We rent automation to moulding shops, and our units change customers every few weeks and get knocked about. We need a two-arm traversing take-out robot (sprue picker) for injection moulding machines of 100 to 200 t with three-plate moulds: one arm for the product, a slimmer one for the sprue.

1. 120 units a year, at no more than EUR 14,000 each with tooling spread over three years.
2. Carry 5 kg on the product arm, our suction frame included, with its centre up to 60 mm in front of the frame's mounting face. Hold a 0.5 kg sprue.
3. Stand on four M16 bolts, 250 mm along the traverse by 150 mm. From that pattern's centre, the product arm works 500 to 900 mm in front and the sprue arm 400 to 650 mm. Both reach 400 mm below the mounting face and put down 1,100 mm to the side.
4. Raised, the bare arms stay 150 mm above the mounting face.
5. At most 2,200 mm long, 2,000 mm deep, 1,900 mm above the mounting face, and 250 kg.
6. Full cycle within 9 s, of which at most 3.5 s in the mould.
7. Every job has other positions. The customer sets them from our hand pendant, without spanners.
8. Turn the product from upright to face down. Our frames fit four M6 threads on 66 x 50 mm.
9. Run on 220 V single phase, 800 W, and air at 0.49 MPa. Connect by EUROMAP 67.
10. In a stop or power cut no arm falls and nothing is dropped. The mould can't close on an arm.
11. Customers change the tooling at an arm's end without resetting the axis. We move the robot by crane.
12. We expect a general machine builder with its own machining, fabrication and assembly, and the usual suppliers of castings, forgings, profiles, plastics, rubber, gears, heat treatment, coatings and electronics.

## Design

**What the open mould allows**

1. **Times and moving masses.** In the mould I plan 1.0 s down, 0.4 s onto the part, 0.2 s to grip, 0.4 s back and 1.0 s up: 3.0 s. Approach (0.6 s), traverse out (1.7 s), put-down (0.6 s) and return (1.7 s) bring the cycle to 7.6 s. Estimated moving masses, loaded, are 14.4 kg for the product arm, 23 kg for its whole slide and 107 kg for the carriage.

2. **Five servo axes, air only at the arm ends.** Air cylinders would be cheaper for the crosswise and vertical strokes, but their ends are set by moving stops with a spanner. Servos with absolute encoders take positions from the pendant. The wrist and gripper need only two positions each, so they stay on air.

3. **Single-stage arms.** A telescopic arm would save up to half its stroke in height, at the price of a second guide and belt. One-piece arms end 1,705 mm above the mounting face with their screws, and 1,900 is allowed. Strokes are 700 mm for the product arm and 750 mm for the sprue arm.

**Keeping a far-reaching load from twisting the machine**

4. **Traverse beam: closed steel box, 250 x 100 x 4.** The loaded product slide hangs up to 1,050 mm in front of the beam's middle: 23 x 9.81 x 1.05 = 240 N m. Over the 655 mm between the last beam bolts and the far carriage position, the box (J = 13 x 10⁶ mm⁴) twists 0.15 mrad under this load, or 0.16 mm at the arm. An open channel of the same wall has a J of about 0.01 x 10⁶ and would twist over a thousand times as far. Eight M12 screws hold the beam on a welded pedestal.

5. **Traverse guide.** Two size 25 rails lie 180 mm apart on seats machined after welding. Both slides and the crosswise beam tip the carriage with about 440 N m, so with its share of the weight a front block sees 440 / 0.18 / 2 + 107 x 9.81 / 4 = 1.5 kN, against its 26.5 kN rating.

6. **Crosswise beam: 6063 extrusion, 80 x 170.** It weighs about 9 kg/m; a 5 mm steel tube of that size weighs 19 and would put 13 kg more on the carriage. The profile also brings both belt channels and a cable duct. With I of about 9.6 x 10⁶ mm⁴, the loaded product slide bends it 0.1 mm at full reach. Both slides share its two size 20 rails, which saves a second beam; the arms therefore can't pass each other, and their centres stay at least 97 mm apart.

**Moving fast with little grease over the mouldings**

7. **Toothed belts.** A 20 mm ball screw of 20 mm lead would have to turn at 3,360 rpm for 1.12 m/s, and at this length it whips near 1,000 rpm. A rack would need grease along its whole open length, above clean parts. Steel-corded belts need neither. Their idlers are 60 and 100 mm across, the smallest that these belts may bend backward round.

8. **Drives that climb.** Each vertical motor sits on its slide and climbs a belt stretched along the arm, so no motor dips into the mould.

| Axis | Needs | Has, continuous |
|---|---|---|
| Traverse, 400 W, 10:1 | (107 + 5 kg rotor effect) x 2.05 m/s² = 230 N | 320 N |
| Crosswise, 200 W, 10:1 | (23 + 4) x 4.3 = 116 N | 275 N |
| Product vertical, 400 W, 7:1, braking at the put-down | 141 + 17.8 x 6.0 = 248 N | 275 N |

 The highest reducer torque is the traverse's peak, 960 N x 35.7 mm = 34 N m, against 40.

9. **Stops.** The carriage and its rotor bring 112 x 1.12² / 2 = 70 J at 3,000 rpm, and a motor still pushing adds 960 N x 25 mm = 24 J. The 100 J shock absorber at each end has only 6 J to spare on an estimated mass, and at the motor's limit of 5,000 rpm 195 J would arrive. Before release, the carriage has to be weighed, and larger absorbers or a safe speed limit fitted. Rubber pads end the other axes.

**Arms that don't fall or drop**

10. **Product arm.** With this 60 x 40 extrusion down, the wrist's pivot hangs 1,050 mm below the lower guide block. The load and about 2 kg of wrist, braked crosswise at 4.3 m/s², bend the arm about 0.36 mm. Its motor's spring brake holds 1.3 N m x 7 / 20.7 mm = 440 N, three times the loaded arm's weight.

11. **Wrist.** A 40 mm cylinder drives a hardened rack and pinion: 616 N x 15.75 mm = 9.7 N m. With the load centred 60 mm from the plate (87 mm from the pivot), lifting at 1 g asks 5 x 19.6 x 0.087 = 8.5 N m.

12. **Sprue gripper.** A 20 mm piston pushes a pin along slanted slots in two hardened jaws. Each jaw presses with about 40 N before friction. Crossed teeth are meant to keep an oily sprue from slipping.

13. **Tool changes.** The belt ends are screwed to the arm's 8 mm wall, not to the wrist or gripper, which can come off with the belt still tight. The product arm's top stop is screwed to its profile too: on the wrist's adapter, it would come off with the wrist. It takes only 16 mm of the arm's length, with its two screws side by side, and leaves 157 mm under the raised wrist. The sprue arm's 32 mm stop would leave 142, and 150 are asked for.

14. **Stop chain.** Two channels run to a safety relay. The drives brake for 0.5 s, then two contactors drop. All three valves have two coils, each with an output of its own, and stay put without power. With one coil, the suction valve would let the moulding go in a power cut. Relays release the mould only with both arms up, or with the carriage at least 800 mm out.

**Cost and cables**

15. **Where the money goes.** All motors share a 60 mm frame, and all reducers one size. At 120 a year the bracket is sand-cast, because a die wouldn't pay. The hood is vacuum-formed, because an injection mould of its size costs too much. Only three small end caps get injection moulds.

16. **Cables and hoses.** One chain behind the traverse beam carries power, signals and air to the carriage. The drives ride there, so motor leads stay off that chain. Further chains feed slides and arms, and the hoses run down inside the arms.

**Making**

- Pedestal and traverse beam: cut, welded and powder-coated. Beam stress-relieved, then all four rail seats machined in one set-up. The lifting eyes' threads are cut through pad, beam top and boss in one pass.
- Sheet parts: laser-cut and bent, which needs no tools.
- Crosswise beam and arms: sawn from extrusions, then milled and drilled.
- Plates, blocks and housings: milled 6061, anodised. Idlers turned.
- Rack, pinion, shaft and jaws: C45; teeth hardened.
- Bought: rails, servos, reducers, pulleys, belts, cylinders, valves, chains, drives and controller.

**Assembly and service**

1. Bolt beam to pedestal; fit rails, blocks and interlock box.
2. Thread the traverse belt on the bench with the carriage plate on its back; lower the plate onto its blocks.
3. Add bracket, crosswise beam, rails and belts.
4. Fit each slide with its drive, lower in its arm, then fit wrist or gripper and stretch the arm's belt.
5. Fit chains, electrics, cables and hoses; test; close the covers.

The pinion and wrist shaft are reamed together, so they are replaced as a pair.

**Check against the brief**

1. Price: not costed; quotes, with tooling spread over 360 units, have to settle it before release. Shared motor and reducer sizes, tool-free sheet parts, the sand casting and the formed hood serve it.
2. Payload: wrist torque met by calculation, 9.7 against 8.5 N m; sprue grip to be tested.
3. Bolt pattern: met, four 17.5 mm holes on 250 x 150 mm. Reach: met by each arm alone; product arm 437 to 1,052 mm in front, sprue jaws 312 to 712, wrist pivot 501 below, jaws lower still, traverse 1,240, which ends at least 1,184 to the side of the pattern's centre. The jaws have to stay at least 118 mm nearer the platen than the wrist, so with the product arm at 500 mm the sprue arm can't work at 400. Do any of your moulds need less than these 118 mm between them?
4. Raised clearance: met, 157 mm even while the bare tool plate flips.
5. Envelope: met, 1,960 x about 1,800 x 1,705 mm against 2,200 x 2,000 x 1,900. Mass: estimated at 195 to 220 kg, to be weighed.
6. Cycle: to be tested; 7.6 s planned, 3.0 s in the mould. This lets the product arm rise during the return; where it has to be up before the carriage leaves, the cycle takes 8.2 s. The carriage has 20 times its motor's inertia, so tuning decides this.
7. Positions from the pendant: the five servo axes and a socket for it are there; to be tested with your pendant.
8. Turn and frame pattern: met, 90° and four M6 threads on 66 x 50 mm.
9. Supplies and EUROMAP 67 socket: met, with 220 V drives, cylinder forces reckoned at 0.49 MPa and 50 poles. The 800 W draw: to be tested.
10. Arm held without power: met, 440 against 141 N. Nothing dropped: to be tested. In a power cut the suction valve stays on, and the ejector's 1.0 mm nozzle takes about 50 l of free air a minute. Each 100 l of tank and pipes thus lasts 2 minutes for every 0.1 MPa that it loses. This drains the gripper's air as well, so test in each new shop that what is left in the pipes holds moulding and sprue until someone can take them off. Once that air is used up, they fall. How long must they hold? A tank and check valve for that time aren't in the model yet. Stop and mould release: to be tested. One zone or top switch stuck on could release the mould over an arm, so each needs a second, monitored switch. Traverse and crosswise axes have no holding brake and can be pushed by hand.
11. Tool change: met; the product arm keeps its top stop while the wrist is off. Crane: to be proof-loaded. A steel boss welded into the beam under each of the two M12 eyes makes 10 + 4 + 16 = 30 mm of thread, where the pad alone has 10. Use eyes whose maker asks for no more. On these eyes alone the robot would roll, so a sling goes round the crosswise beam's end as a third point, with the carriage blocked at mid-stroke and the home and crosswise caps off. The sling still needs a saddle to keep it off the belts, which stand 2 mm proud; none is drawn. The carriage and both slides could roll when the robot tilts on the hook, so four transport locks come in its box: steel blocks that straddle a rail and grip it with two brass-tipped M8 grub screws. Two go on the front traverse rail, one against each end of the carriage's guide blocks. Push the product slide out and the sprue slide in against their end pads, and clamp one lock against the inner side of each. At 10 N m a screw presses with about 6 kN, so a lock holds 2 x 2 x 6 x 0.1 = 2.4 kN; the empty carriage weighs 1.0 kN.
12. Maker: met; cutting, welding, milling and assembly are in-house work, and the usual suppliers make the rest. Knocks between customers: not shown; the 3 mm ABS hood and caps need a bump and transport test.

The transport locks come off before work, so the model below leaves them out. No robot should be lifted without them.

design.py (build123d, millimetres) builds the pieces and their assembly, and ends with product, the parts list, where each made piece names the folder of its shop programs. Its other words: bodies: what moves as one, the first standing still; joins: how the copies of a body hold; joints: a tree, each at 0 in the pose drawn; stops: copies that meet at the end of a range; loops: pins that close a linkage; couples: gears, screws, belts and cables; cables: drawn only; order: each copy with the way it comes from, and how far; show: about six seconds of the product at work; stands: false if it is held, hung or bolted down; mounted: what a wall, door or bench holds; edge: stands at a table's edge; yearly: how many are made in a year; spec: the ratings, loads, sizes and flows of such a product; drives: what moves each axis; tools: tool points with their payload; tolerances: datums, sizes and fits that matter, by piece. Part 1 of 5:

FILE: design.py
"""Two-arm traversing take-out robot for injection moulding machines: five servo axes, air wrist, sprue gripper."""
import math
from collections import Counter, defaultdict
from contextlib import contextmanager
from types import SimpleNamespace as Sizes

from build123d import *

# x runs along the traverse beam from its short end, y back from its front face, z up from the foot.

# ---- Standard fasteners
G_EIGHTH = 9.73  # pipe thread G1/8
PITCH = {3: 0.5, 4: 0.7, 5: 0.8, 6: 1, 8: 1.25, G_EIGHTH: 0.907, 10: 1.5, 12: 1.75, 25: 1.5}
CLEARANCE = {3: 3.4, 4: 4.5, 5: 5.5, 6: 6.6, 8: 9, 12: 13.5, 16: 17.5}
COUNTERBORE = {4: 8.2, 5: 9.5, 6: 11, 8: 15}
CAP_HEAD = {3: (5.5, 2.5), 4: (7, 3), 5: (8.5, 4), 6: (10, 5), 8: (13, 6), 10: (16, 8), 12: (18, 10)}  # ISO 4762: head, key
BUTTON_HEAD = {4: (7.6, 2.2, 2.5), 5: (9.5, 2.75, 3), 6: (10.5, 3.3, 4)}  # ISO 7380: head, height, key
DOWEL_D, DOWEL_L = 8, 20  # ISO 2338
CLINCH_HOLE = 5.4  # self-clinching nut M4
LEAD_IN, PRESS, SLIP = 0.5, 0.01, 0.03  # pressed seats are one to three times PRESS under size, loose pin holes SLIP over
EDGE_BREAK = 0.3  # brushed onto the cut edges of what is too large to tumble
BEARING_6000 = Sizes(bore=10, d=26, w=8, ring=15.1)
BEARING_6900 = Sizes(bore=10, d=22, w=6, ring=13.8)

# ---- Ring terminal and P-clip, as sold
RING_TERMINAL_BARE_HOLE = 4.3  # hole in the palm
RING_TERMINAL_BARE_B = 8  # palm width
RING_TERMINAL_BARE_T = 1.6  # palm thickness
RING_TERMINAL_BARE_L = 18  # length overall
RING_TERMINAL_BARE_TUBE = 4.2  # tube diameter
RING_TERMINAL_BARE_INNER = 2.6  # tube bore
RING_TERMINAL_BARE_BARREL = 7  # tube length for the crimp
P_CLIP_D = 10  # diameter of the cable, pipe or hose that it holds
P_CLIP_W = 12  # width of the steel band
P_CLIP_T = 0.8  # thickness of the band
P_CLIP_LINER = 1.5  # thickness of the rubber under the band
P_CLIP_BEND = 1.5  # inner radius of the upper leg's bend
P_CLIP_HOLE = 5.3  # screw hole
P_CLIP_HX = 13.0  # from the bundle's axis to the screw
P_CLIP_END = 19.0  # from the bundle's axis to the legs' end
P_CLIP_RUN = 5.34  # straight rubber on the lower leg
P_CLIP_ARC = 285  # how far the rubber goes round the loop
P_CLIP_WIDE = 14.4  # width over the rubber

# ---- Profile rails and their ball blocks
RAIL_PITCH, RAIL_SHOULDER = 60, 3  # paired rails are pressed against a shoulder of this height
GUIDE_15 = Sizes(size=15, w=15, h=15, waist=11, screw=4, hole=4.5, head=7.5, sink=5.3, top=28, gap=4.3,
                 block_w=34, block_l=61.4, steel_l=39.4, bolts=(26, 26), deep=5, kg_m=1.4, grams=180, kn=11.4)
GUIDE_20 = Sizes(size=20, w=20, h=17.5, waist=14.6, screw=5, hole=6, head=9.5, sink=8.5, top=30, gap=4.6,
                 block_w=44, block_l=77.5, steel_l=50.5, bolts=(36, 32), deep=6, kg_m=2.21, grams=300, kn=17.8)
GUIDE_25 = Sizes(size=25, w=23, h=22, waist=16.6, screw=6, hole=7, head=11, sink=9, top=40, gap=5.5,
                 block_w=48, block_l=84, steel_l=58, bolts=(35, 35), deep=8, kg_m=3.2, grams=510, kn=26.5)

# ---- Servo drives: z along the shaft from the reducer's flange
SERVO_SQUARE, SERVO_SPIGOT, SERVO_CIRCLE, SERVO_FLANGE, ENCODER_L, BRAKE_L = 60, 50, 70, 7, 20, 35
SERVO_200 = Sizes(name="Servo 200 W", watts=200, torque=0.64, rpm=3000, body=75, brake=0, rotor=30, kg_cm2=0.18, grams=900)
SERVO_400 = Sizes(name="Servo 400 W", watts=400, torque=1.27, rpm=3000, body=115, brake=0, rotor=36, kg_cm2=0.67, grams=1700)
SERVO_BRAKED = Sizes(name="Arm servo", watts=400, torque=1.27, rpm=4200, body=95, brake=BRAKE_L, rotor=30, kg_cm2=0.3, grams=1260)
# The traverse's 107 kg come to 13.6 kg cm2 at its motor: 20 times the heavy rotor's own inertia.
LEVEL_RATIO, LIFT_RATIO = 10, 7  # through 7:1 a brake holds 440 N, three times the loaded product arm
REDUCER_D, REDUCER_L, REDUCER_ROUND, REDUCER_SPIGOT, REDUCER_CIRCLE = 60, 80, 47, 40, 52
HUB_D, HUB_Z, HUB_SCREW = 36, (-76, -62), (11.5, 5)
SHAFT_D, OUTPUT_D, OUTPUT_COLLAR, SHAFT_Z, KEY_W, KEY_Z = 14, 16, 20, (5, 35), 5, (7.5, 32.5)  # DIN 6885 A 5 x 5 x 25
SEAT_WALL, BELT_Z, BELT_W, WASHER_Z, PULLEY_WASHER = 10, 27, 25, 35.5, (22, 6.6, 2)
# Steel-corded belts bend backward round 60 (HTD 5M) and 100 (HTD 8M) at the least.
BELT_5M = Sizes(name="5M", pitch=5, back=1.5, tooth=2, root=3, teeth=26, pulley=40.2, flange=46, idler=60, apart=84, wrap=155, grams=100)
BELT_8M = Sizes(name="8M", pitch=8, back=2.2, tooth=3.3, root=5, teeth=28, pulley=69.9, flange=76, idler=100, apart=175, wrap=144, grams=290)
IDLER_Z, IDLER_BEARINGS, IDLER_BORE, IDLER_FLOAT = (12.5, 41.5), (13, 31.8), 22, 0.2
SPACER_D, SPACER_BORE, SPACER_FOOT, SPACER_L = 14, 10.2, (20, 2), IDLER_BEARINGS[0] - SEAT_WALL
IDLER_PUSH = 0.3  # the idlers stand this far into the taut belt's line
CLAMP_L, CLAMP_W, CLAMP_T, CLAMP_BOLTS, GRIP_T = 35, 45, 5, (20, 36), 8
SPLICE_L, SPLICE_BOLTS = 60, (44, 36)  # a crosswise grip takes six teeth of each belt end
SWITCH_D, SWITCH_L, SWITCH_GAP = 12, 75, 3  # inductive, M12 x 1
FLAG, FLAG_BOLTS, FLAG_GRIP = (26, 14, 8), 12, 3

# ---- Cable chains: each link turns 45 degrees in the loop
CHAIN_WIDE = Sizes(name="Wide chain", pitch=75, h=50, w=80, bolts=50, grams=105)
CHAIN_MID = Sizes(name="Middle chain", pitch=55, h=35, w=45, bolts=22, grams=38)
CHAIN_SLIM = Sizes(name="Slim chain", pitch=55, h=25, w=30, bolts=10, grams=22)
CHAIN_SIDE, CHAIN_PROUD, CHAIN_FLOOR, CHAIN_BOLT, CHAIN_TURN, CHAIN_PLAY = 5, 3, 4, 10.5, 45, 5
CHAIN_SPAN = 1 + 2 * math.sin(math.radians(CHAIN_TURN))  # pitches between the two runs

# ---- Pedestal
PEDESTAL_H, PEDESTAL_Y, SIDE_T, WEB_T, WELD_LAND = 340, (10, 240), 6, 4, 6
PEDESTAL_X, KNEE_Z, CHIN, NOSE_Z = (108, 940), 103, (914, 254), 294
FOOT_X, FOOT_T, FOOT_BOLTS = (144, 444), 18, (250, 150)  # four M16 socket screws into the platen's adapter
BETWEEN_SIDES = (PEDESTAL_Y[0] + SIDE_T, PEDESTAL_Y[1] - SIDE_T)
TOP_T, BEAM_BOLT_X, BEAM_BOLT_Y = 13, (170, 400, 630, 860), (68, 182)
FACING, HAND_HOLE = 2, ((265, 405), (50, 190))  # foot and top are faced after welding
END_LEAN = math.degrees(math.atan2(FOOT_X[0] - PEDESTAL_X[0], PEDESTAL_H))

# ---- Traverse beam: z from its underside
BEAM_L, BEAM_W, BEAM_H, BEAM_WALL, BEAM_R, KEY_WAY_D = 1850, 250, 100, 4, 8, 25
BEAM_SWING = 0.5  # play at the second dowel, to set the beam square to the platen
SEAT_L, SEAT_W, SEAT_T, RAIL_X, RAIL_Y = 14 * RAIL_PITCH - 1, 30, 10, (54, 1760), (35, 215)
SEAT_BAR_T, SEAT_STOCK = 15, 0.4  # the bar as it is welded on, and what the mill then leaves to grind
BULKHEAD_X, BULKHEAD_T, BULKHEAD_FOLDS, BULKHEAD_PLAY = (*BEAM_BOLT_X, 1650), 3, (-15, 22, 43), 0.3
PLUG_WELD_D, PLUG_WELD_X, BEAM_WASHER = 10, 34, (24, 13, 2.5)
# Carriage at mid-stroke, the robot is lifted by an M12 swivel eye in each pad and a sling round the crosswise beam's end
PAD, PAD_Y, EYE_Y = (56, 120), 125, 80
EYE_BOSS = (30, 12, 16)  # backs the eye's thread, which is cut through pad, beam and boss after welding
ANCHOR_X, ANCHOR_L, ANCHOR_Y0, ANCHOR_H, ANCHOR_BOLT_Y = (36, 1756), 40, 98, 46, (108, 138)
ANCHOR_SLOT, ANCHOR_FLOOR, TENSION_Y = 8, 14.5, 158
PAD_X = (ANCHOR_X[0], ANCHOR_X[1] + ANCHOR_SLOT / 2)  # the belt draws the far anchor to the end of its slots
SERVICE_X = 1200  # an idler's axle screw comes out through the beam here
TRAVERSE_BELT_Y = 170
# 107 kg at 1.12 m/s bring 67 J, and a motor that pushes on adds 24 J over the shock absorber's stroke
ABSORBER = Sizes(thread=25, body=111, stroke=25, rod=8, cap=(20, 14), nut=(32, 10), joules=100)
ABSORBER_TIPS, ABSORBER_GAP, ABSORBER_DROP = (110, 420), 3, 20
END_STOP_L, END_STOP_T, END_STOP_Z = 70, 20, (62, 143)
ABSORBER_Y = BEAM_W + END_STOP_T / 2
LUG, CAP_WALL, CAP_DRAFT, NOTCH_DRAFT, NOTCH_PAST = (6, 60, 46), 3, 1, 4, 50
CAP_LEAN, CAP_EDGE = math.tan(math.radians(CAP_DRAFT)), 1.5 * CAP_WALL  # half a wall of radius is left inside
HOME_CAP_X, HOME_CAP_H, HOME_CAP_LUG, HOME_CAP_BOLT_X = (-30, 32), 178, 2.5, 12  # its rim clears the carriage's overrun
NOSE_CAP_LIP, NOSE_CAP_BROW, NOSE_CAP_TIPS, NOSE_CAP_CHEEK, NOSE_CAP_BOLT_X = 51, 6, (56, 80), 75, 1840
NOSE_CAP_BEVEL, NOSE_CAP_BLEND = 34, 55
TRAY_X, TRAY_Y1, TRAY_T, TRAY_BOLT_X, TRAY_BOLT_Z = (915, 1790), 465, 1.5, (950, 1220, 1490, 1760), 40
TRAVERSE_CHAIN_Y, TRAVERSE_CHAIN_END, TRAVERSE_CHAIN_RUNS = 415, 453, (1, 9)
FILTER_AT, FILTER_BOLTS = (24, 28), ((-12, 30), (12, 30))
HOSE_CLIPS = ((200, 317), (800, 317))
TRAVERSE_STROKE, DROP_AT = 1240, 1200
ZONE_FROM, ZONE_STRIP, ZONE_BOLT_X = 800, (480, 16), (20, 240, 460)  # from this travel on, the arms are clear of the mould

# ---- Interlock box behind the pedestal: from the middle of its front wall
BOX_AT, BOX, BOX_T, BOX_LIP = (592, PEDESTAL_Y[1], 180), (346, 320, 282), 1.5, 20
BOX_BOLTS, LID_BOLTS = ((-135, 135), (40, 112)), ((-160, 160), (-100, 100))
CHASSIS, CHASSIS_STAND = (296, 250, 4), 8
SUPPLY, SUPPLY_BOLTS, SUPPLY_AT = (129, 97, 30), ((-60, 43), (60, -43)), (82, -68)
CONTROLLER, CONTROLLER_AT, LINE_FILTER, LINE_FILTER_AT = (50, 110, 110), (94, 55), (32, 70, 45), (-109, 65)
DIN_AT, DIN_L, DIN_BOLTS = (-13, 60), 154, 120  # EN 60715 rail 35 x 7.5
DIN_DEVICES = {"Circuit breaker": (36, (-57.5,)), "Contactor": (45, (-16.5, 29)), "Safety relay": (22.5, (63.5,))}  # width, places
RELAY_BOARD, RELAY_BOARD_AT, BOARD_T, BOARD_EDGE, BOARD_STAND = (155, 105), (-66, -68), 1.6, 5, 10
RELAY_PLUGS = {"supply": (58, -44), "machine": (-36, -44), "pendant": (26, -44),
               "carriage": (-56, 45), "contactors": (-24, 45), "safety": (22, 45), "controller": (69, 14)}
CHASSIS_EARTHS, BOX_EARTHS, LID_EARTH = ((-138, -6), (-138, 10), (-80, 2)), ((110, 230), (110, 180), (0, 230)), (0, -50)
EAR = 6  # from a module's case to its fixing screw
MAIN_SWITCH_AT, MAIN_SWITCH, SWITCH_PLATE, SWITCH_BOLTS, MAINS_GLAND_AT = (288, -14), (45, 50), (48, 4), (36, 36), (282, -116)
SWITCH_SHAFT = (6, 20)
MACHINE_SOCKET_AT, SOCKET_CUT, SOCKET_BOLTS = (250, 30), (48, 74), (42, 92)  # EUROMAP 67: 50 poles in a housing of size 32A
PENDANT_SOCKET_AT, ROOF_GLANDS = (200, -60), ((80, 198), (125, 175))

# ---- Carriage: z from its deck
CARRIAGE_X, CARRIAGE_Y, CARRIAGE_T, CARRIAGE_STEP, BLOCK_X = (70, 480), (4, 560), 25, (128, 300), (125, 425)
RAIL_Z = PEDESTAL_H + BEAM_H + SEAT_T
DECK_Z = RAIL_Z + GUIDE_25.top + CARRIAGE_T
TRAVERSE_DRIVE_AT = (326, 95)
TRAVERSE_SWITCHES, TRAVERSE_SWITCH_GAP = ((300, 158), (365, 184)), 2  # home and zone, each on its own track
DRIVE_BORE, DRIVE_FLANGE, DRIVE_CIRCLE = 80, (104, 10), 92  # the pulley lifts out through the bore
DOG, DOG_X, DOG_BOLTS = (40, 50, 38), (195, 335), (26, 38)
DECK_NOTCH_X, DECK_NOTCH_Y = (88, 464), (88, 188)  # the belt anchors enter here in an overrun
DECK_POCKETS, DECK_POCKET_DEEP = (((145, 228), (310, 540)), ((342, 464), (300, 540))), 9
FAN_AT, FAN, FAN_BORE, FAN_BOLTS, FAN_GUARD_T, FAN_LEAD_AT = (285, 425), (92, 25), 88, (82.5, 82.5), 3, (305, 362)
SKIRT_T, SKIRT_Z, SKIRT_EAR, SKIRT_BOLT = 2, (-55, 9), (90, -23), (50, -9)
HOOD_X, HOOD_Y, HOOD_Z, HOOD_WALL, HOOD_DRAFT = (131, 488), (-3, 572), (10, 358), 3, 1.5
HOOD_SHOULDER, HOOD_BACK, HOOD_EDGE, HOOD_NOTCH = 50, 90, 10, (196, 300, 255)
HOOD_WINDOW, HOOD_WINDOW_AT = 56, (138, 231)
HOOD_VENTS, HOOD_VENT = ((360, 460), (252, 268, 284, 300)), (70, 8)
HOOD_BOLT_Z, HOOD_BOLT_X, HOOD_BOLT_Y, ANGLE_FOOT = 32, (220, 400), (340, 470), 22
HOOD_FOOT_Y, HOOD_FOOT_T, HOOD_FOOT_H = 20, 12, 60
DRIVER, DRIVER_X, DRIVER_Z = (42, 150, 140), (195, 247, 299, 351, 403), 165
PANEL_X, PANEL_Y, PANEL_H, PANEL_T, PANEL_BOLTS = (165, 435), 522, 256, 4, ((185, 300, 415), (498,))
RESISTOR, RESISTOR_X, RESISTOR_Z = (40, 100, 20), (221, 273, 377), 145
DECK_EARTHS, PANEL_EARTH = ((220, 355), (410, 468)), (410, 45)
MANIFOLD_AT, MANIFOLD_BOLTS, EJECTOR_AT, EJECTOR_BOLTS = (380, 312), 88, (455, 320), 20
VALVE_X, VALVE_PORT_Y, EJECTOR_PORT_Y = (-22, 0, 22), (-18, -2), (20, 0, -20)
VALVE_TUBES, EJECTOR_TUBES = ((4, 4), (6, 6), (6,)), (6, 6, 4)  # gripper, wrist and ejector valve
SENSOR_BOARD, SENSOR_BOARD_AT = (130, 80), (395, 238)
SENSOR_PLUGS = {"trunk": (-35, 32), "bus": (-6, 32), "valves": (14, 32), "gauge": (33, 32), "fan": (46, 32),
                "home": (-36, -32), "zone": (-21, -32), "product": (5, -32), "runner": (31, -32)}
GAUGE, GAUGE_X, GAUGE_BOLTS, GAUGE_FOOT = (50, 28), 444, 20, 22
ANGLE_T = 2

# ---- Crosswise beam: from the middle of its rail face
CROSS_AT, CROSS_W, CROSS_H, CROSS_Y = (150, 0, 655), 80, 170, (-1150, 205)
CROSS_WALL, CROSS_WEB, CROSS_BAND, CROSS_DUCT, CHANNEL = 5, 4, 12, 52, (48, 10)
CROSS_RAIL_Y, CROSS_RAIL_Z = (-1080, -40), (-46, 46)
LIP_W, LIP_STOCK = 3.5, 0.5  # the rails' shoulders are extruded, and then milled true
STOP, STOP_PAD, STOP_BOLTS, STOP_GRIP = (32, 40, 26), 12, 16, 19
FLAT_STOP, FLAT_STOP_BOLTS = 16, 22  # the product arm's top stop, with its screws side by side
BRACKET_Y, BRACKET_H, BRACKET_T, BRACKET_FOOT, BOSS_Y0, BOSS_T = (12, 290), 245, 20, 120, 212, 25
BRACKET_BOLTS, BRACKET_DOWELS, RIB_Y = ((45, 100), (30, 110, 200, 270)), ((72, 30), (72, 270)), (62, 162)
CAST_STOCK, SOLE_STOCK, CAST_DRAFT, CAST_R, BRACKET_GRIP = 3, 5, 1.5, 4, 18
ROOT_BOLT_Y, ROOT_DOWEL_Y, CROSS_DRIVE_Y = (30, 85, 135, 190), 110, 250
CROSS_BELT_X = -BOSS_T + SEAT_WALL - BELT_Z
CROSS_BELT_BACK = CROSS_H / 2 + 2
CROSS_PULLEY_Z = CROSS_BELT_BACK - BELT_5M.back - BELT_5M.pulley / 2
CROSS_IDLER_Y, TENSIONER_Y, TENSIONER_T, TENSIONER_BOLT_Y = -1185, (-1200, -1155, -1120), 12, -1136
CROSS_CAP_Y, CROSS_CAP_BOLTS, CROSS_CAP_PAD = (-1222, -1118), ((-1127,), (-30, 30)), (12, 74, 1.15)
CROSS_CAP_ROOM = CROSS_PULLEY_Z + BELT_5M.flange / 2 + 1.6  # 3 clear of the belts' backs
CROSS_TRAY_Y, CROSS_TRAY_BOLTS, CABLE_PORT_Y = (-1112, 0), ((-1060, -720, -400, -60), (38,)), -560
GUARD_Y, GUARD_BOLTS = (170, 285), ((185,), (-55, 55))
CROSS_FLAG_Y, CROSS_FLAG_Z = (-1010, -850, -95), -10

# ---- Slides: x from the ball blocks, u outward from the arm's belt side, z from the beam's middle
PLATE_T, PLATE_Z, PLATE_U = 15, (-133, 187), 118
LIFT_U, LIFT_Z, DRIVE_BLOCK_T, DRIVE_BLOCK_U0 = 78, 131, 25, 14
DRIVE_BLOCK_BOLTS, CHAIN_DECK_BOLT_U = ((-12, 30), (-44, 44)), (74, 86)
LIFT_BELT_X = PLATE_T + DRIVE_BLOCK_T - SEAT_WALL + BELT_Z
COVER_X, COVER_T, COVER_Z, COVER_CREASE, COVER_U0 = 140, 1.5, (-127, 267), 75, 27
STANDOFF_U, STANDOFF_Z, COVER_REST = 40, (-85, LIFT_Z), (105, 46)  # a third post, without a screw, backs the cover
HOME_SWITCH_U, TOP_SWITCH, SWITCH_CABLE = 100, (28, 14), (64, 8)
SLIDE_BUFFER, SLIDE_BUFFER_Z = (20, 25), (0, 115)  # the slides meet buffer on buffer
BELT_ARM_T, BRACKET_SHEET, CROSS_CHAIN_X, CROSS_CHAIN_U = 10, 4, -148, 104
LIFT_CHAIN_Z, LIFT_CHAIN_RUNS = 239, (10, 1)

# ---- Arms: x from the rail's seat, z from the profile's lower end; ARM_TOP and the _Z pairs stand above the foot
ARM_TOP, ARM_WALL, PLUG_L, PLUG_PLAY, ARM_CAP_T, ADAPTER_T = 1692, 4, 42, 0.2, 8, 12
ARM_BELT_WALL = 8  # the belt bases are screwed into this wall, so that a tool comes off without them
BASE_L, BASE_T, BASE_BOLTS, BASE_SLOT, BASE_GAPS, JACK_BOLTS = 70, 10, (10, 26), 4, (2, 7), 28
HOSE_SLOT_W, HOSE_IN_Z, HANGER_Z, HANGER_BOLT_Z = 22, (1222, 1300), (1312, 1372), (1320, 1338)
VANE_Z, VANE_U, VANE_BOLT_U, VANE_BOLT_Z = (658, 728), (-19, 33), -13, (702, 721)
PRODUCT = Sizes(name="Product", hand=-1, y=-697, foot=458, deep=40, wide=60, seat=7.5, guide=GUIDE_20, stroke=700,
                rail=(475, 1585), heel=-8.5, pads=2,  # two pads deep at each stop
                cross=(-260, 355), cross_blocks=(-20, 62), lift_blocks=(-107, 145), plate=(-58, 74, 10), belt_arm=-20,
                cover=(80, 145, 130), chain=CHAIN_MID, chain_at=(114, 82), cross_runs=(5, 4), hanger_u=-27,
                hose_out=(610, 685), cap_u=-40, adapter_u=(-23, -37), tool_at=(18, -30),
                hose_bow=((-78, 60, 50), (-78, 60, 20)), elbow_turn=0, hose_loop=())
RUNNER = Sizes(name="Runner", hand=1, y=-370, foot=448, deep=30, wide=45, seat=6.5, guide=GUIDE_15, stroke=750,
               rail=(508, 1598), heel=-3, pads=1,
               cross=(-215, 185), cross_blocks=(5, 87), lift_blocks=(-99, 145), plate=(-42, 98, -62), belt_arm=18,
               cover=(104, 152, 136), chain=CHAIN_SLIM, chain_at=(97, 105), cross_runs=(3, 3), hanger_u=-18,
               hose_out=(494, 534), cap_u=-28, adapter_u=(-23, -35), tool_at=(15, -2),
               hose_bow=((-22, 50, 25),), elbow_turn=-135, hose_loop=((42, -16, -85), (28, -50, -85)))

# ---- Wrist and gripper: z from the cylinder's front face; cylinders to ISO 21287
CYLINDER_40 = Sizes(bore=40, stroke=30, spare=2.5, side=52, length=75, bolts=38, screw=5, tie=90, rod=12, nose=7, thread=8,
                    deep=14, port=G_EIGHTH, port_at=8.2, grip=5.5, tube=6, grams=(380, 70))
CYLINDER_20 = Sizes(bore=20, stroke=10, spare=0, side=35.5, length=47, bolts=22, screw=4, tie=60, rod=10, nose=6, thread=6,
                    deep=12, port=5, port_at=6, grip=5, tube=4, grams=(120, 24))
PRODUCT.cylinder, RUNNER.cylinder = CYLINDER_40, CYLINDER_20
MODULE, PINION_TEETH, PINION_W, PINION_HUB, PINION_PINS = 1.5, 21, 12, (20, 33), 24
RACK_D, RACK_PITCH_LINE, RACK_BELOW, RACK_GAPS, BACKLASH = 16, 4, 33, range(-7, 3), 0.1
WRIST_W, WRIST_DEEP, WRIST_NOSE, WRIST_WINDOW, BUSH = 50, 47, 15, (34, -132, -87), (22, 16)
VACUUM_PORT = (-15, -67)
PIVOT = (-RACK_PITCH_LINE - MODULE * PINION_TEETH / 2, -172)
FLIP_LUG_T, FLIP_LUG_R, FLIP_LUG_BOLTS, SHIM_T, CROSS_PIN_D = 10, 12, 13, 1, 4
TOOL_PLATE, TOOL_BACK, TOOL_BOLTS, FLIP = (80, 64, 8), 19, (66, 50), 90
FLIP_BUFFERS, FLIP_BUFFER = (42, 44), (10, 4.3)  # two at each end of the flip; the cylinder squeezes them by 0.3
FLIP_LUG_X = WRIST_W / 2 + SHIM_T + FLIP_LUG_T / 2
GRIPPER_W, GRIPPER_L, GRIPPER_SLOT, JAW_PIVOT_Z, JAW_PIVOT_D = 32, 139, 12.6, -127, 6
JAW_T, JAW_PAD, JAW_L, JAW_CRANK, JAW_SWING, JAW_GAP = 6, (9, 34, 20), 50, 20, 16, 0.1
TOOTH_PITCH, TOOTH_H, TOOTH_RUN_OUT = 3, 1.3, 8
RACK_PLAY, RACK_STUD, CLEVIS_STUD = 0.04, (6.2, 2.5, 12), (4.6, 2, 10)  # studs: relief, its width, length
CLEVIS_D, CLEVIS_FORK, CLEVIS_PIN_L = 19, (-5, 19), 18
RACK_TOP = CYLINDER_40.spare - CYLINDER_40.nose - CYLINDER_40.stroke - PIVOT[1]
CLEVIS_TOP = -CYLINDER_20.nose - CYLINDER_20.stroke - JAW_PIVOT_Z - JAW_CRANK
TIE_W, TIE_T, TIE_HEAD, HOSE_TIE_D, HOSE_TIE_AT = 4.8, 1.2, 6, 15.5, (42, 48.5, 118)
GRIPPER_TIE_Z, GRIPPER_TIE_BIGHT = -8, ((44.5, -18.5, 2), (27.5, -31.5, 2))


# =============================================================== features
WAYS = {"+X": (1, 0, 0), "-X": (-1, 0, 0), "+Y": (0, 1, 0), "-Y": (0, -1, 0), "+Z": (0, 0, 1), "-Z": (0, 0, -1)}
CUT = Mode.SUBTRACT


def pair(apart, middle=0):
    return middle - apart / 2, middle + apart / 2


def grid(firsts, seconds):
    return [(a, b) for a in firsts for b in seconds]


def corners(size, middle=(0, 0)):
    return grid(pair(size[0], middle[0]), pair(size[1], middle[1]))


def bolt_circle(d):
    return corners((d / math.sqrt(2),) * 2)


def frame(origin, z="+Z", x=None):
    """A place whose z and x point along the ways named."""
    return Plane(origin, x_dir=WAYS[x or ("+Y" if z[1] == "X" else "+X")], z_dir=WAYS[z]).location


def on(face, level, spots):
    """Places on the face that looks along a way; spots give the other two coordinates."""
    k = "XYZ".index(face[1])
    return [frame((*spot[:k], level, *spot[k:]), face) for spot in spots]


def within(place, places):
    return [place * p for p in places]


def raised(places, height):
    return [p * Pos(0, 0, height) for p in places]


def outline(points):
    """A polygon; a third number rounds that corner."""
    with BuildSketch() as sketch:
        Polygon(*[p[:2] for p in points], align=None)
        for p in points:
            if len(p) > 2 and p[2]:
                fillet(sketch.vertices().sort_by_distance((*p[:2], 0))[0], p[2])
    return sketch.sketch


def oblong(us, vs, r=0):
    (u0, u1), (v0, v1) = sorted(us), sorted(vs)
    return outline([(u0, v0, r), (u1, v0, r), (u1, v1, r), (u0, v1, r)])


def slots(spots, between, width, angle=0):
    with BuildSketch() as sketch:
        with Locations(*spots):
            SlotCenterToCenter(between, width, rotation=angle)
    return sketch.sketch


def folded(points, t):
    """The section of a sheet that lies left of a line, bent at a radius of one thickness."""
    line = [Vector(*p) for p in points]
    ways = [(b - a).normalized() for a, b in zip(line, line[1:])]
    near, far = [], []
    for p, a, b in zip(line, [ways[0], *ways], [*ways, ways[-1]]):
        q = p + Vector(0, 0, t).cross(a + b) / (1 + a.dot(b))
        radii = (0, 0) if a is b else (2 * t, t) if a.cross(b).Z > 0 else (t, 2 * t)
        near.append((p.X, p.Y, radii[0]))
        far.append((q.X, q.Y, radii[1]))
    return outline(near + far[::-1])


def across(axis, level):
    """The sketch plane square to an axis: (y, z) across X, (x, z) across Y, (x, y) across Z."""
    return {"X": Plane.YZ.offset(level), "Y": Plane.XZ.offset(-level), "Z": Plane.XY.offset(level)}[axis]


def prism(sketch, axis, span, mode=Mode.ADD):
    extrude(across(axis, min(span)) * sketch, abs(span[1] - span[0]), dir=WAYS["+" + axis], mode=mode)


def slab(xs, ys, zs, mode=Mode.ADD):
    prism(oblong(xs, ys), "Z", zs, mode)


def disc(d, zs, mode=Mode.ADD, places=(Location(),)):
    with Locations(*raised(places, sum(zs) / 2)):
        Cylinder(d / 2, abs(zs[1] - zs[0]), mode=mode)


def hexagon(flats, zs, mode=Mode.ADD):
    with BuildSketch() as sketch:
        RegularPolygon(flats / 2, 6, major_radius=False)
    prism(sketch.sketch, "Z", zs, mode)


def turned(points):
    """Revolves a profile of (diameter, z) about Z."""
    revolve(Plane.XZ * outline([(d / 2, z) for d, z in points]), Axis.Z)


def drill(places, d, depth):
    disc(d, (-depth, 0), CUT, places)


def tap(places, m, depth):
    """Blind threads, drilled three pitches deeper."""
    drill(places, m, depth)
    drill(places, round(m - PITCH[m], 1), depth + 3 * PITCH[m])


def counterbore(places, m, through, grip):
    drill(places, CLEARANCE[m], through)
    drill(places, COUNTERBORE[m], through - grip)


def seat(places, d, depth):
    """A bore that fits, with its lead-in."""
    drill(places, d, depth)
    with Locations(*raised(places, -LEAD_IN / 2)):
        Cone(d / 2, d / 2 + LEAD_IN, LEAD_IN, mode=CUT)


def flange(plane, a, b, t, shape):
    """Folds a flange square up from the edge a-b of a sheet that lies on the plane, to the right of a-b.
    shape is the flange's flat, x from a toward b. Returns the flange's own plane."""
    start, end = plane.from_local_coords(a), plane.from_local_coords(b)
    along, up = (end - start).normalized(), plane.z_dir
    out = up.cross(along)
    edge = Plane(start, x_dir=along, z_dir=-out) * oblong((0, (end - start).length), (0, t))
    revolve(edge, Axis(start + up * 2 * t, along), 90)
    wall = Plane(start + (out + up) * 2 * t, x_dir=along, z_dir=-out)
    extrude(wall * shape, t, dir=-out)
    return wall


def break_edges(sheet, t, size):
    """Chamfers the outline and the windows of a sheet or tube, on both faces of its wall."""
    if size:
        skins = [face for face in sheet.faces() if face.area > 0.6 * t * sum(edge.length for edge in face.edges())]
        shared = Counter(edge for face in skins for edge in face.edges())
        chamfer([edge for edge, count in shared.items() if count == 1 and not edge.is_closed], size)


# =============================================================== patterns that mating pieces share
def rail_holes(span):
    count = int((span[1] - span[0] - 30) // RAIL_PITCH) + 1
    return [sum(span) / 2 + (k - (count - 1) / 2) * RAIL_PITCH for k in range(count)]


def idler_spots(belt, reach):
    """The two idlers of a drive whose pulley stands reach from the belt's land."""
    return grid([belt.back + belt.idler / 2 - reach - IDLER_PUSH], pair(belt.apart))


def board_bolts(size, middle=(0, 0)):
    """At the corners, and halfway along a long board."""
    xs, ys = (pair(s - 2 * BOARD_EDGE, m) for s, m in zip(size, middle))
    return grid([*xs, middle[0]] if size[0] > 150 else xs, ys)


def ear_bolts(size, middle=(0, 0)):
    return grid([middle[0]], pair(size[1] + 2 * EAR, middle[1]))


def chain_seat(chain):
    return chain.h / 2 + CHAIN_PROUD


def chain_bolt(chain):
    return chain.h / 2 + CHAIN_BOLT


def handed(arm, spots):
    """(u, ...) as (y, ...) on this arm's slide."""
    return [(arm.hand * s[0], *s[1:]) for s in spots]


def side(arm, way=1):
    return "+Y" if arm.hand * way > 0 else "-Y"


def cross_block_bolts(arm):
    return handed(arm, [s for c in grid(arm.cross_blocks, CROSS_RAIL_Z) for s in corners(GUIDE_20.bolts, c)])


def lift_block_bolts(arm):
    return handed(arm, [s for z in arm.lift_blocks for s in corners(arm.guide.bolts[::-1], (-arm.wide / 2, z))])


def datum_pins(arm):
    """Dowels that the sides of the upper crosswise blocks, and of the arm's blocks, are pressed against."""
    cross = grid(arm.cross_blocks, [CROSS_RAIL_Z[1] + (GUIDE_20.block_w + DOWEL_D) / 2])
    lift = grid([(arm.guide.block_w + DOWEL_D - arm.wide) / 2], arm.lift_blocks)
    return on("-X", 0, handed(arm, cross)), on("+X", PLATE_T, handed(arm, lift))


def slide_buffers(arm):
    return on(side(arm, -1), arm.hand * arm.plate[0], grid([PLATE_T / 2], SLIDE_BUFFER_Z))


def belt_arm_bolts(arm):
    return handed(arm, grid(pair(CLAMP_BOLTS[0], arm.belt_arm), [-arm.hand * (CROSS_BELT_BACK + BELT_ARM_T / 2)]))


def switch_spots(arm):
    """The slide's home switch and its arm's top switch."""
    return handed(arm, [(HOME_SWITCH_U, CROSS_FLAG_Z), TOP_SWITCH])


def belt_x(arm):
    return LIFT_BELT_X - PLATE_T - arm.guide.top


def hanger_face(arm):
    return arm.chain_at[1] - CHAIN_SPAN * arm.chain.pitch - chain_seat(arm.chain)


def cross_chain_start(arm):
    return arm.y + arm.hand * (CROSS_CHAIN_U + (arm.cross_runs[1] - arm.cross_runs[0]) * CHAIN_MID.pitch)


def arm_face_bolts(arm, u, heights, level=0):
    return on("+X", arm.deep + level, [(arm.hand * u, z - arm.foot) for z in heights])


BEAM_DOWELS = grid(BEAM_BOLT_X[::3], [BEAM_W / 2])
TRAVERSE_REACH = TRAVERSE_BELT_Y - TRAVERSE_DRIVE_AT[1]
TRAVERSE_BELT_Z = GUIDE_25.top + SEAT_WALL - BELT_Z
TRAVERSE_DRIVE = frame((*TRAVERSE_DRIVE_AT, SEAT_WALL - CARRIAGE_T), "-Z", "-Y")
HOME_FLAG_AT, ZONE_STRIP_AT = [(x + run, y) for (x, y), run in zip(TRAVERSE_SWITCHES, (0, ZONE_FROM))]
TRAVERSE_FLAG_BOLTS = (grid(pair(FLAG_BOLTS, HOME_FLAG_AT[0]), [HOME_FLAG_AT[1]])
                       + [(ZONE_STRIP_AT[0] + x, ZONE_STRIP_AT[1]) for x in ZONE_BOLT_X])
TRAVERSE_CHAIN_AT = (TRAVERSE_CHAIN_END + (TRAVERSE_CHAIN_RUNS[1] - TRAVERSE_CHAIN_RUNS[0]) * CHAIN_WIDE.pitch,
                     TRAVERSE_CHAIN_Y, DECK_Z + chain_seat(CHAIN_WIDE) - CHAIN_SPAN * CHAIN_WIDE.pitch)
TRAY_FLOOR = TRAVERSE_CHAIN_AT[2] - chain_seat(CHAIN_WIDE) - PEDESTAL_H
TRAY_NUTS = grid([TRAVERSE_CHAIN_AT[0] - chain_bolt(CHAIN_WIDE)], pair(CHAIN_WIDE.bolts, TRAVERSE_CHAIN_Y))
CARRIAGE_BOLTS = [s for c in grid(BLOCK_X, RAIL_Y) for s in corners(GUIDE_25.bolts, c)]
CARRIAGE_PINS = on("-Z", -CARRIAGE_T, grid(BLOCK_X, [RAIL_Y[1] + (GUIDE_25.block_w + DOWEL_D) / 2]))
DOG_SCREWS = [s for x in DOG_X for s in corners(DOG_BOLTS, (x, ABSORBER_Y))]
END_STOP_X = (ABSORBER_TIPS[0] - ABSORBER_GAP - END_STOP_L, ABSORBER_TIPS[1] + TRAVERSE_STROKE + ABSORBER_GAP)
HOOD_INSET = HOOD_WALL + (HOOD_BOLT_Z - HOOD_Z[0]) * math.tan(math.radians(HOOD_DRAFT))
HOOD_ANGLES = ([frame((x, HOOD_Y[1] - HOOD_INSET, 0), x="-Y") for x in HOOD_BOLT_X]
               + [frame((HOOD_X[0] + HOOD_INSET, y, 0)) for y in HOOD_BOLT_Y])
HOOD_BOLT = Pos(0, 0, HOOD_BOLT_Z) * Rot(0, HOOD_DRAFT - 90, 0)
CROSS_ABOVE_DECK = CROSS_AT[2] - DECK_Z
CROSS_CHAIN_Z = PLATE_Z[1] + BRACKET_SHEET + chain_seat(CHAIN_MID) - CHAIN_SPAN * CHAIN_MID.pitch
CROSS_TRAY_FLOOR = CROSS_CHAIN_Z - chain_seat(CHAIN_MID)
CROSS_TRAY_NUTS = grid(pair(CHAIN_MID.bolts, GUIDE_20.top + CROSS_CHAIN_X),
                       [cross_chain_start(a) - a.hand * chain_bolt(CHAIN_MID) for a in (PRODUCT, RUNNER)])
STOPS = [frame((0, y, z), "+X", way) for y, way in zip(CROSS_RAIL_Y, ("-Y", "+Y")) for z in CROSS_RAIL_Z]
STOP_HOLES = grid(pair(STOP_BOLTS, STOP[0] / 2), [0])
FLAT_STOP_HOLES = grid([FLAT_STOP / 2], pair(FLAT_STOP_BOLTS))
CAP_BOLT_Z = (ARM_TOP - 10, ARM_TOP - 24)
JAW_SLOT = Vector(0, JAW_CRANK + CYLINDER_20.stroke).rotate(Axis.Z, -JAW_SWING) - Vector(0, JAW_CRANK)
TOOTH_Y = [k * TOOTH_PITCH for k in range(-5, 6)]
TOOTH_Z = [JAW_PAD[2] / 2 - JAW_L + (k + 0.5) * TOOTH_PITCH for k in range(-3, 3)]


def reducer_seat(place, through):
    """Pocket, register and screw holes for a size 60 planetary reducer."""
    front = place * Pos(0, 0, SEAT_WALL)
    drill([place], REDUCER_D + 2, through - SEAT_WALL)
    seat([place * Rot(180, 0, 0)], REDUCER_SPIGOT, 4)
    drill([front], 30, SEAT_WALL)
    counterbore(within(front, on("+Z", 0, bolt_circle(REDUCER_CIRCLE))), 5, SEAT_WALL, 4.5)


def belt_grooves(belt, middle, count, top):
    spots = [(middle + (k - (count - 1) / 2) * belt.pitch, 0) for k in range(count)]
    prism(slots(spots, BELT_W - 0.8, belt.root + 0.2, 90), "Z", (top - belt.tooth - 0.2, top), CUT)


# =============================================================== pedestal
def make_pedestal_side(edge=EDGE_BREAK):
    with BuildPart() as plate:
        prism(outline([(FOOT_X[0], WELD_LAND, 3), (FOOT_X[1], WELD_LAND, 3), (FOOT_X[1], KNEE_Z, 20), (*CHIN, 30),
                       (PEDESTAL_X[1], NOSE_Z, 10), (PEDESTAL_X[1], PEDESTAL_H - WELD_LAND, 3),
                       (PEDESTAL_X[0], PEDESTAL_H - WELD_LAND, 3)]), "Y", (0, SIDE_T))
        break_edges(plate, SIDE_T, edge)
    return plate.part


def make_pedestal_rear_side(edge=EDGE_BREAK):
    with BuildPart() as plate:
        add(make_pedestal_side(edge=0))
        drill(on("+Y", SIDE_T, [(BOX_AT[0] + x, BOX_AT[2] + z) for x, z in grid(*BOX_BOLTS)]), 6, SIDE_T)
        drill(on("+Y", SIDE_T, HOSE_CLIPS), 5, SIDE_T)
        prism(oblong(*HAND_HOLE, 40), "Y", (0, SIDE_T), CUT)  # way to the far foot bolts
        break_edges(plate, SIDE_T, edge)
    return plate.part


def make_pedestal_web(edge=EDGE_BREAK):
    shin, nose = FOOT_X[1] - WELD_LAND, PEDESTAL_X[1] - WELD_LAND
    with BuildPart() as web:
        prism(folded([(shin, FOOT_T), (shin, KNEE_Z + 5), (CHIN[0] - 4, CHIN[1] + 6), (nose, NOSE_Z + 2),
                      (nose, PEDESTAL_H - TOP_T)], WEB_T), "Y", BETWEEN_SIDES)
        break_edges(web, WEB_T, edge)
    return web.part


def make_pedestal_end(edge=EDGE_BREAK):
    lean = math.radians(END_LEAN)
    length = (PEDESTAL_H - TOP_T - FOOT_T - WEB_T * math.sin(lean)) / math.cos(lean)
    with BuildPart() as plate:
        prism(oblong(BETWEEN_SIDES, (0, length)), "X", (0, WEB_T))
        prism(oblong(pair(170, BEAM_W / 2), (40, 250), 25), "X", (0, WEB_T), CUT)  # way to the foot bolts
        break_edges(plate, WEB_T, edge)
    return plate.part


def make_pedestal_foot(edge=EDGE_BREAK):
    middle = (sum(FOOT_X) / 2, BEAM_W / 2)
    with BuildPart() as foot:
        slab(FOOT_X, BETWEEN_SIDES, (0, FOOT_T))
        prism(oblong(pair(180, middle[0]), pair(120, middle[1]), 25), "Z", (0, FOOT_T), CUT)
        break_edges(foot, FOOT_T, edge)
        drill(on("+Z", FOOT_T, corners(FOOT_BOLTS, middle)), CLEARANCE[16], FOOT_T)
    return foot.part


def make_pedestal_top(edge=EDGE_BREAK):
    with BuildPart() as plate:
        slab((PEDESTAL_X[0] + 3, PEDESTAL_X[1] - 2), BETWEEN_SIDES, (-TOP_T, 0))
        for a, b in zip(BEAM_BOLT_X, BEAM_BOLT_X[1:]):
            prism(oblong((a + 25, b - 25), pair(170, BEAM_W / 2), 25), "Z", (-TOP_T, 0), CUT)
        break_edges(plate, TOP_T, edge)
        drill(on("+Z", 0, grid(BEAM_BOLT_X, BEAM_BOLT_Y)), 12, TOP_T)
        seat(on("+Z", 0, BEAM_DOWELS), DOWEL_D - PRESS, TOP_T)
    return plate.part


# =============================================================== traverse beam
def make_traverse_beam():
    service = [(SERVICE_X, TRAVERSE_DRIVE_AT[1] - idler_spots(BELT_8M, TRAVERSE_REACH)[0][0])]
    with BuildPart() as beam:
        prism(oblong((0, BEAM_W), (0, BEAM_H), BEAM_R), "X", (0, BEAM_L))
        prism(oblong((BEAM_WALL, BEAM_W - BEAM_WALL), (BEAM_WALL, BEAM_H - BEAM_WALL), BEAM_R - BEAM_WALL),
              "X", (0, BEAM_L), CUT)
        break_edges(beam, BEAM_WALL, EDGE_BREAK)
        drill(on("-Z", 0, grid(BEAM_BOLT_X, BEAM_BOLT_Y)), CLEARANCE[12], BEAM_WALL)
        seat(on("-Z", 0, BEAM_DOWELS[:1]), DOWEL_D + SLIP, BEAM_WALL)
        seat(on("-Z", 0, BEAM_DOWELS[1:]), DOWEL_D + BEAM_SWING, BEAM_WALL)
        drill(on("-Z", 0, grid([NOSE_CAP_BOLT_X], BEAM_BOLT_Y)), 4, BEAM_WALL)
        drill(within(Pos(*FILTER_AT), on("-Z", 0, FILTER_BOLTS)), 4, BEAM_WALL)
        seat(on("+Z", BEAM_H, grid(BEAM_BOLT_X, BEAM_BOLT_Y)), KEY_WAY_D, BEAM_WALL)  # way for screw and key
        drill(on("+Z", BEAM_H, grid(rail_holes(RAIL_X), RAIL_Y)), CLEARANCE[6], BEAM_WALL)  # tap run-out
        drill(on("+Z", BEAM_H, grid(PAD_X, ANCHOR_BOLT_Y)), CLEARANCE[8], BEAM_WALL)
        drill(on("+Z", BEAM_H, grid(PAD_X, [EYE_Y])), 12, BEAM_WALL)
        drill(on("-Z", 0, grid(BULKHEAD_X, RAIL_Y)), PLUG_WELD_D, BEAM_WALL)
        drill(within(Pos(PLUG_WELD_X, 0), on("+Z", BEAM_H, grid(BULKHEAD_X, RAIL_Y))), PLUG_WELD_D, BEAM_WALL)
        seat(on("+Z", BEAM_H, service) + on("-Z", 0, service), KEY_WAY_D, BEAM_WALL)
        drill(on("+Z", BEAM_H, grid([HOME_CAP_BOLT_X], RAIL_Y)), 4, BEAM_WALL)
        drill(on("+Z", BEAM_H, TRAVERSE_FLAG_BOLTS), 4, BEAM_WALL)
        drill(on("+Y", BEAM_W, grid(TRAY_BOLT_X, [TRAY_BOLT_Z])), 4, BEAM_WALL)
    return beam.part


def make_bulkhead():
    """Keeps the tube's section square, and takes the pull of a pair of beam screws off its wall."""
    t, (heel, web, toe) = BULKHEAD_T, BULKHEAD_FOLDS
    top = BEAM_H - 2 * BEAM_WALL - BULKHEAD_PLAY - t
    with BuildPart() as bulkhead:
        prism(folded([(heel, 0), (web, 0), (web, top), (toe, top)], t), "Y", (BEAM_R + 1, BEAM_W - BEAM_R - 1))
        drill(on("+Z", t, grid([0], (*BEAM_BOLT_Y, BEAM_W / 2))), CLEARANCE[12] + 1, t)
        drill(on("+X", web, grid(pair(100, BEAM_W / 2), [top / 2])), 45, t)
    return bulkhead.part


def make_end_stop():
    with BuildPart() as stop:
        prism(oblong((0, END_STOP_L), END_STOP_Z, 3), "Y", (0, END_STOP_T))
    return stop.part


def make_rail_seat(stock=0):
    """Two lie end to end under each rail."""
    with BuildPart() as bar:
        slab(pair(SEAT_L), pair(SEAT_W), (0, SEAT_T + RAIL_SHOULDER))
        slab(pair(SEAT_L), (-SEAT_W / 2, GUIDE_25.w / 2 - stock), (SEAT_T + stock, SEAT_T + RAIL_SHOULDER), CUT)
        drill(on("-Z", 0, grid(rail_holes(pair(SEAT_L)), [0])), GUIDE_25.screw, SEAT_T + stock)
    return bar.part


def make_anchor_pad():
    with BuildPart() as pad:
        slab(pair(PAD[0]), pair(PAD[1], PAD_Y), (0, SEAT_T))
        drill(on("+Z", SEAT_T, grid([0], ANCHOR_BOLT_Y)), 8, SEAT_T)
        drill(on("+Z", SEAT_T, [(0, EYE_Y)]), 12, SEAT_T)
    return pad.part


def make_eye_boss():
    return ring(*EYE_BOSS)


def make_tension_lug():
    with BuildPart() as lug:
        y0, y1 = pair(LUG[1])
        prism(outline([(y0, 0), (y1, 0), (y1, LUG[2], 6), (y0, LUG[2], 6)]), "X", (-LUG[0], 0))
        drill(on("+X", 0, [(0, SEAT_T + TRAVERSE_BELT_Z)]), CLEARANCE[6], LUG[0])
    return lug.part


def make_belt_anchor():
    face, bolts = TRAVERSE_BELT_Y - BELT_8M.back, grid([0], ANCHOR_BOLT_Y)
    with BuildPart() as anchor:
        prism(oblong(pair(ANCHOR_L), (ANCHOR_Y0, face), 2), "Z", (0, ANCHOR_H))
        prism(slots(bolts, ANCHOR_SLOT, CLEARANCE[8]), "Z", (0, ANCHOR_H), CUT)
        slab(pair(ANCHOR_L), (ANCHOR_BOLT_Y[0] - 11, ANCHOR_BOLT_Y[1] + 11), (ANCHOR_FLOOR, ANCHOR_H), CUT)
        tap(on("+Y", face, corners(CLAMP_BOLTS, (0, TRAVERSE_BELT_Z))), 4, 11)
        tap(on("-X", -ANCHOR_L / 2, [(TENSION_Y, TRAVERSE_BELT_Z)]), 6, 18)
    return anchor.part


def belt_grip(belt, length, bolts, hole):
    with BuildPart() as plate:
        prism(oblong(pair(length), pair(CLAMP_W), 2), "Z", (-GRIP_T, 0))
        belt_grooves(belt, 0, length // belt.pitch, 0)
        drill(on("+Z", 0, corners(bolts)), hole, GRIP_T)
    return plate.part


def make_traverse_belt_grip():
    return belt_grip(BELT_8M, ANCHOR_L, CLAMP_BOLTS, CLEARANCE[4])


def make_switch_flag():
    with BuildPart() as flag:
        prism(oblong(pair(FLAG[0]), pair(FLAG[1]), 2), "Z", (0, FLAG[2]))
        counterbore(on("+Z", FLAG[2], grid(pair(FLAG_BOLTS), [0])), 4, FLAG[2], FLAG_GRIP)
    return flag.part


def zone_strip_bar():
    with BuildPart() as bar:
        slab((0, ZONE_STRIP[0]), pair(ZONE_STRIP[1]), (0, FLAG[2]))
    return bar.part


def make_zone_strip():
    """Holds the zone switch on wherever the arms may go down beside the machine, up to the end of the overrun."""
    with BuildPart() as strip:
        add(zone_strip_bar())
        counterbore(on("+Z", FLAG[2], grid(ZONE_BOLT_X, [0])), 4, FLAG[2], FLAG_GRIP)
    return strip.part


def make_traverse_tray(edge=EDGE_BREAK):
    floor = TRAY_FLOOR - TRAY_T
    with BuildPart() as tray:
        prism(folded([(BEAM_W, TRAY_BOLT_Z + 15), (BEAM_W, floor), (TRAY_Y1, floor), (TRAY_Y1, floor + 40)], TRAY_T),
              "X", TRAY_X)
        break_edges(tray, TRAY_T, edge)
        drill(on("-Y", BEAM_W, grid(TRAY_BOLT_X, [TRAY_BOLT_Z])), 5, TRAY_T)
        drill(on("-Z", floor, TRAY_NUTS), CLINCH_HOLE, TRAY_T)
    return tray.part


def home_cap_body(inset):
    """The cap's skin, or the room inside it, out to the parting line."""
    x0, x1 = HOME_CAP_X[0] + inset, HOME_CAP_X[1]
    with BuildPart() as body:
        extrude(across("X", x1) * oblong((inset, BEAM_W - inset), (inset, HOME_CAP_H - inset), 5 - inset), x0 - x1, taper=CAP_DRAFT)
        fillet(body.faces().sort_by(Axis.X)[0].edges(), 3.8 - inset)
    return body.part


def home_cap_notch():
    """The room for the beam's end; its upper edge passes over the beam's round edges."""
    x1, low = HOME_CAP_X[1], BEAM_H - 0.5
    with BuildPart() as notch:
        prism(outline([(0, -NOTCH_PAST), (x1, -NOTCH_PAST), (x1, low + x1 * math.tan(math.radians(NOTCH_DRAFT))), (0, low)]),
              "Y", (-NOTCH_PAST, BEAM_W + NOTCH_PAST))
    return notch.part

def home_cap_moulding():
    x0 = HOME_CAP_X[0]
    with BuildPart() as cap:
        add(home_cap_body(0))
        add(home_cap_body(CAP_WALL), mode=CUT)
        add(home_cap_notch(), mode=CUT)
        for y in RAIL_Y:  # lugs that lie on the beam
            root = oblong(pair(20, y), pair(HOME_CAP_LUG - 2 * (x0 + 1) * CAP_LEAN, BEAM_H + HOME_CAP_LUG / 2))
            extrude(across("X", x0 + 1) * root, HOME_CAP_BOLT_X + 8 - x0, taper=CAP_DRAFT)
    return cap.part


def make_home_cap():
    with BuildPart() as cap:
        add(home_cap_moulding())
        drill(on("+Z", HOME_CAP_H, grid([HOME_CAP_BOLT_X], RAIL_Y)), 9, 2 * CAP_WALL)
        drill(on("+Z", BEAM_H + CAP_WALL, grid([HOME_CAP_BOLT_X], RAIL_Y)), 5, CAP_WALL)
    return cap.part


def nose_cap_body(inset):
    out, x0, x1 = CAP_WALL - inset, -NOSE_CAP_LIP, 2 * NOSE_CAP_TIPS[1]
    bevel, blend = NOSE_CAP_BEVEL - inset * (2 - math.sqrt(2)), NOSE_CAP_BLEND - inset

    def proud(x):
        return out + 0.1 - x * CAP_LEAN

    def profile(tip):
        knee = tip - bevel
        lower = [(x0, -proud(x0), 0), (knee, -proud(knee), blend), (tip, bevel - proud(knee), CAP_EDGE - inset)]
        return outline(lower + [(x, BEAM_H - z, r) for x, z, r in lower[::-1]])

    stations = zip((-out - 2, NOSE_CAP_CHEEK, BEAM_W - NOSE_CAP_CHEEK, BEAM_W + out + 2), NOSE_CAP_TIPS + NOSE_CAP_TIPS[::-1])
    plan = outline([(x0, -proud(x0)), (x1, -proud(x1)), (x1, BEAM_W + proud(x1)), (x0, BEAM_W + proud(x0))])
    with BuildPart() as body:
        loft([across("Y", y) * profile(tip - inset) for y, tip in stations], ruled=True)
        prism(plan, "Z", (-10, BEAM_H + 10), Mode.INTERSECT)
        front, *_, back = body.faces().sort_by(Axis.Y)
        fillet([e for wall in (front, back) for e in wall.edges().sort_by(Axis.X)[1:]], CAP_EDGE - inset)
    return body.part


def nose_cap_notch():
    """What the swept rim leaves open, from the lip under the beam to the brow on top."""
    back, top = -NOSE_CAP_LIP - 4, BEAM_H + NOTCH_PAST
    with BuildPart() as notch:
        prism(outline([(back, -10), (-NOSE_CAP_LIP + 8, 24, 22), (-NOSE_CAP_BROW, 36, 22), (-NOSE_CAP_BROW, top), (back, top)]),
              "Y", (-NOTCH_PAST, BEAM_W + NOTCH_PAST))
    return notch.part


def nose_cap_moulding():
    with BuildPart() as cap:
        add(nose_cap_body(0))
        add(nose_cap_body(CAP_WALL), mode=CUT)
        add(nose_cap_notch(), mode=CUT)
    return cap.part


def make_nose_cap():
    with BuildPart() as cap:
        add(nose_cap_moulding())
        drill(on("+Z", 0, grid([NOSE_CAP_BOLT_X - BEAM_L], BEAM_BOLT_Y)), 5, 2 * CAP_WALL)
    return cap.part


# =============================================================== interlock box
def make_interlock_box(edge=EDGE_BREAK):
    t, (length, depth, height) = BOX_T, BOX
    half, deep, wall = length / 2 - 2 * t, depth - 2 * t, height - 3 * t
    floor = Plane.XY.offset(-height / 2)
    wide = deep - t
    relief = [(wide, BOX_LIP - t, 0), (wide - t, BOX_LIP - t, 0.6), (wide - t, BOX_LIP, 0.6), (wide, BOX_LIP, 0)]  # at the lip's bend
    flat = [(0, 0, 0), (wide, 0, 0), *relief, (wide, wall, 0), (0, wall, 0)]
    with BuildPart() as box:
        slab((-half, half), (t, deep), (-height / 2, t - height / 2))
        left = flange(floor, (-half, t), (-half, deep), t, outline(flat))
        right = flange(floor, (half, deep), (half, t), t, outline([(wide - u, v, r) for u, v, r in flat]))
        lip = oblong((0, wall - BOX_LIP), (0, BOX_LIP - 2 * t))
        flange(left, (wide, wall), (wide, BOX_LIP), t, lip)
        flange(right, (0, BOX_LIP), (0, wall), t, lip)
        prism(oblong(*map(pair, SOCKET_CUT, MACHINE_SOCKET_AT), 2), "X", (-length / 2, t - length / 2), CUT)
        break_edges(box, t, edge)
        drill(on("+Y", depth, grid(*LID_BOLTS)), CLINCH_HOLE, t)
        drill(on("-X", -length / 2, corners(SOCKET_BOLTS, MACHINE_SOCKET_AT)), CLINCH_HOLE, t)
        drill(on("+X", length / 2, corners(SWITCH_BOLTS, MAIN_SWITCH_AT)), 5, t)
        drill(on("+X", length / 2, [MAIN_SWITCH_AT]), 10, t)
        drill(on("+X", length / 2, [MAINS_GLAND_AT]) + on("-X", -length / 2, [PENDANT_SOCKET_AT]), 20.5, t)
        drill(on("-Z", -height / 2, BOX_EARTHS), 4, t)
    return box.part


def make_box_roof(edge=EDGE_BREAK):
    length, depth, height = BOX
    with BuildPart() as roof:
        prism(folded([(depth, height / 2), (0, height / 2), (0, -height / 2)], BOX_T), "X", pair(length - 2 * BOX_T))
        break_edges(roof, BOX_T, edge)
        drill(on("-Y", 0, grid(*BOX_BOLTS)), 7, BOX_T)
        drill(on("+Z", height / 2, ROOF_GLANDS), 20.5, BOX_T)
    return roof.part


def make_box_lid(edge=EDGE_BREAK):
    with BuildPart() as lid:
        prism(oblong(pair(BOX[0]), pair(BOX[2]), 3), "Y", (0, BOX_T))
        drill(on("+Y", BOX_T, grid(*LID_BOLTS)), CLEARANCE[5], BOX_T)
        drill(on("+Y", BOX_T, [LID_EARTH]), 4, BOX_T)
        prism(slots(grid((-70, 70), (-105, -93, -81, 81, 93, 105)), 90, 4), "Y", (0, BOX_T), CUT)  # vents
        break_edges(lid, BOX_T, edge)
    return lid.part


def make_box_chassis():
    t = CHASSIS[2]
    with BuildPart() as plate:
        prism(oblong(pair(CHASSIS[0]), pair(CHASSIS[1]), 4), "Z", (-t, 0))
        drill(on("+Z", 0, grid(*BOX_BOLTS)), 7, t)
        drill(within(Pos(*SUPPLY_AT), on("+Z", 0, SUPPLY_BOLTS)), 3, t)
        drill(on("+Z", 0, board_bolts(RELAY_BOARD, RELAY_BOARD_AT)), 3, t)
        drill(on("+Z", 0, ear_bolts(CONTROLLER, CONTROLLER_AT) + ear_bolts(LINE_FILTER, LINE_FILTER_AT)
                 + grid(pair(DIN_BOLTS, DIN_AT[0]), [DIN_AT[1]]) + list(CHASSIS_EARTHS)), 4, t)
    return plate.part
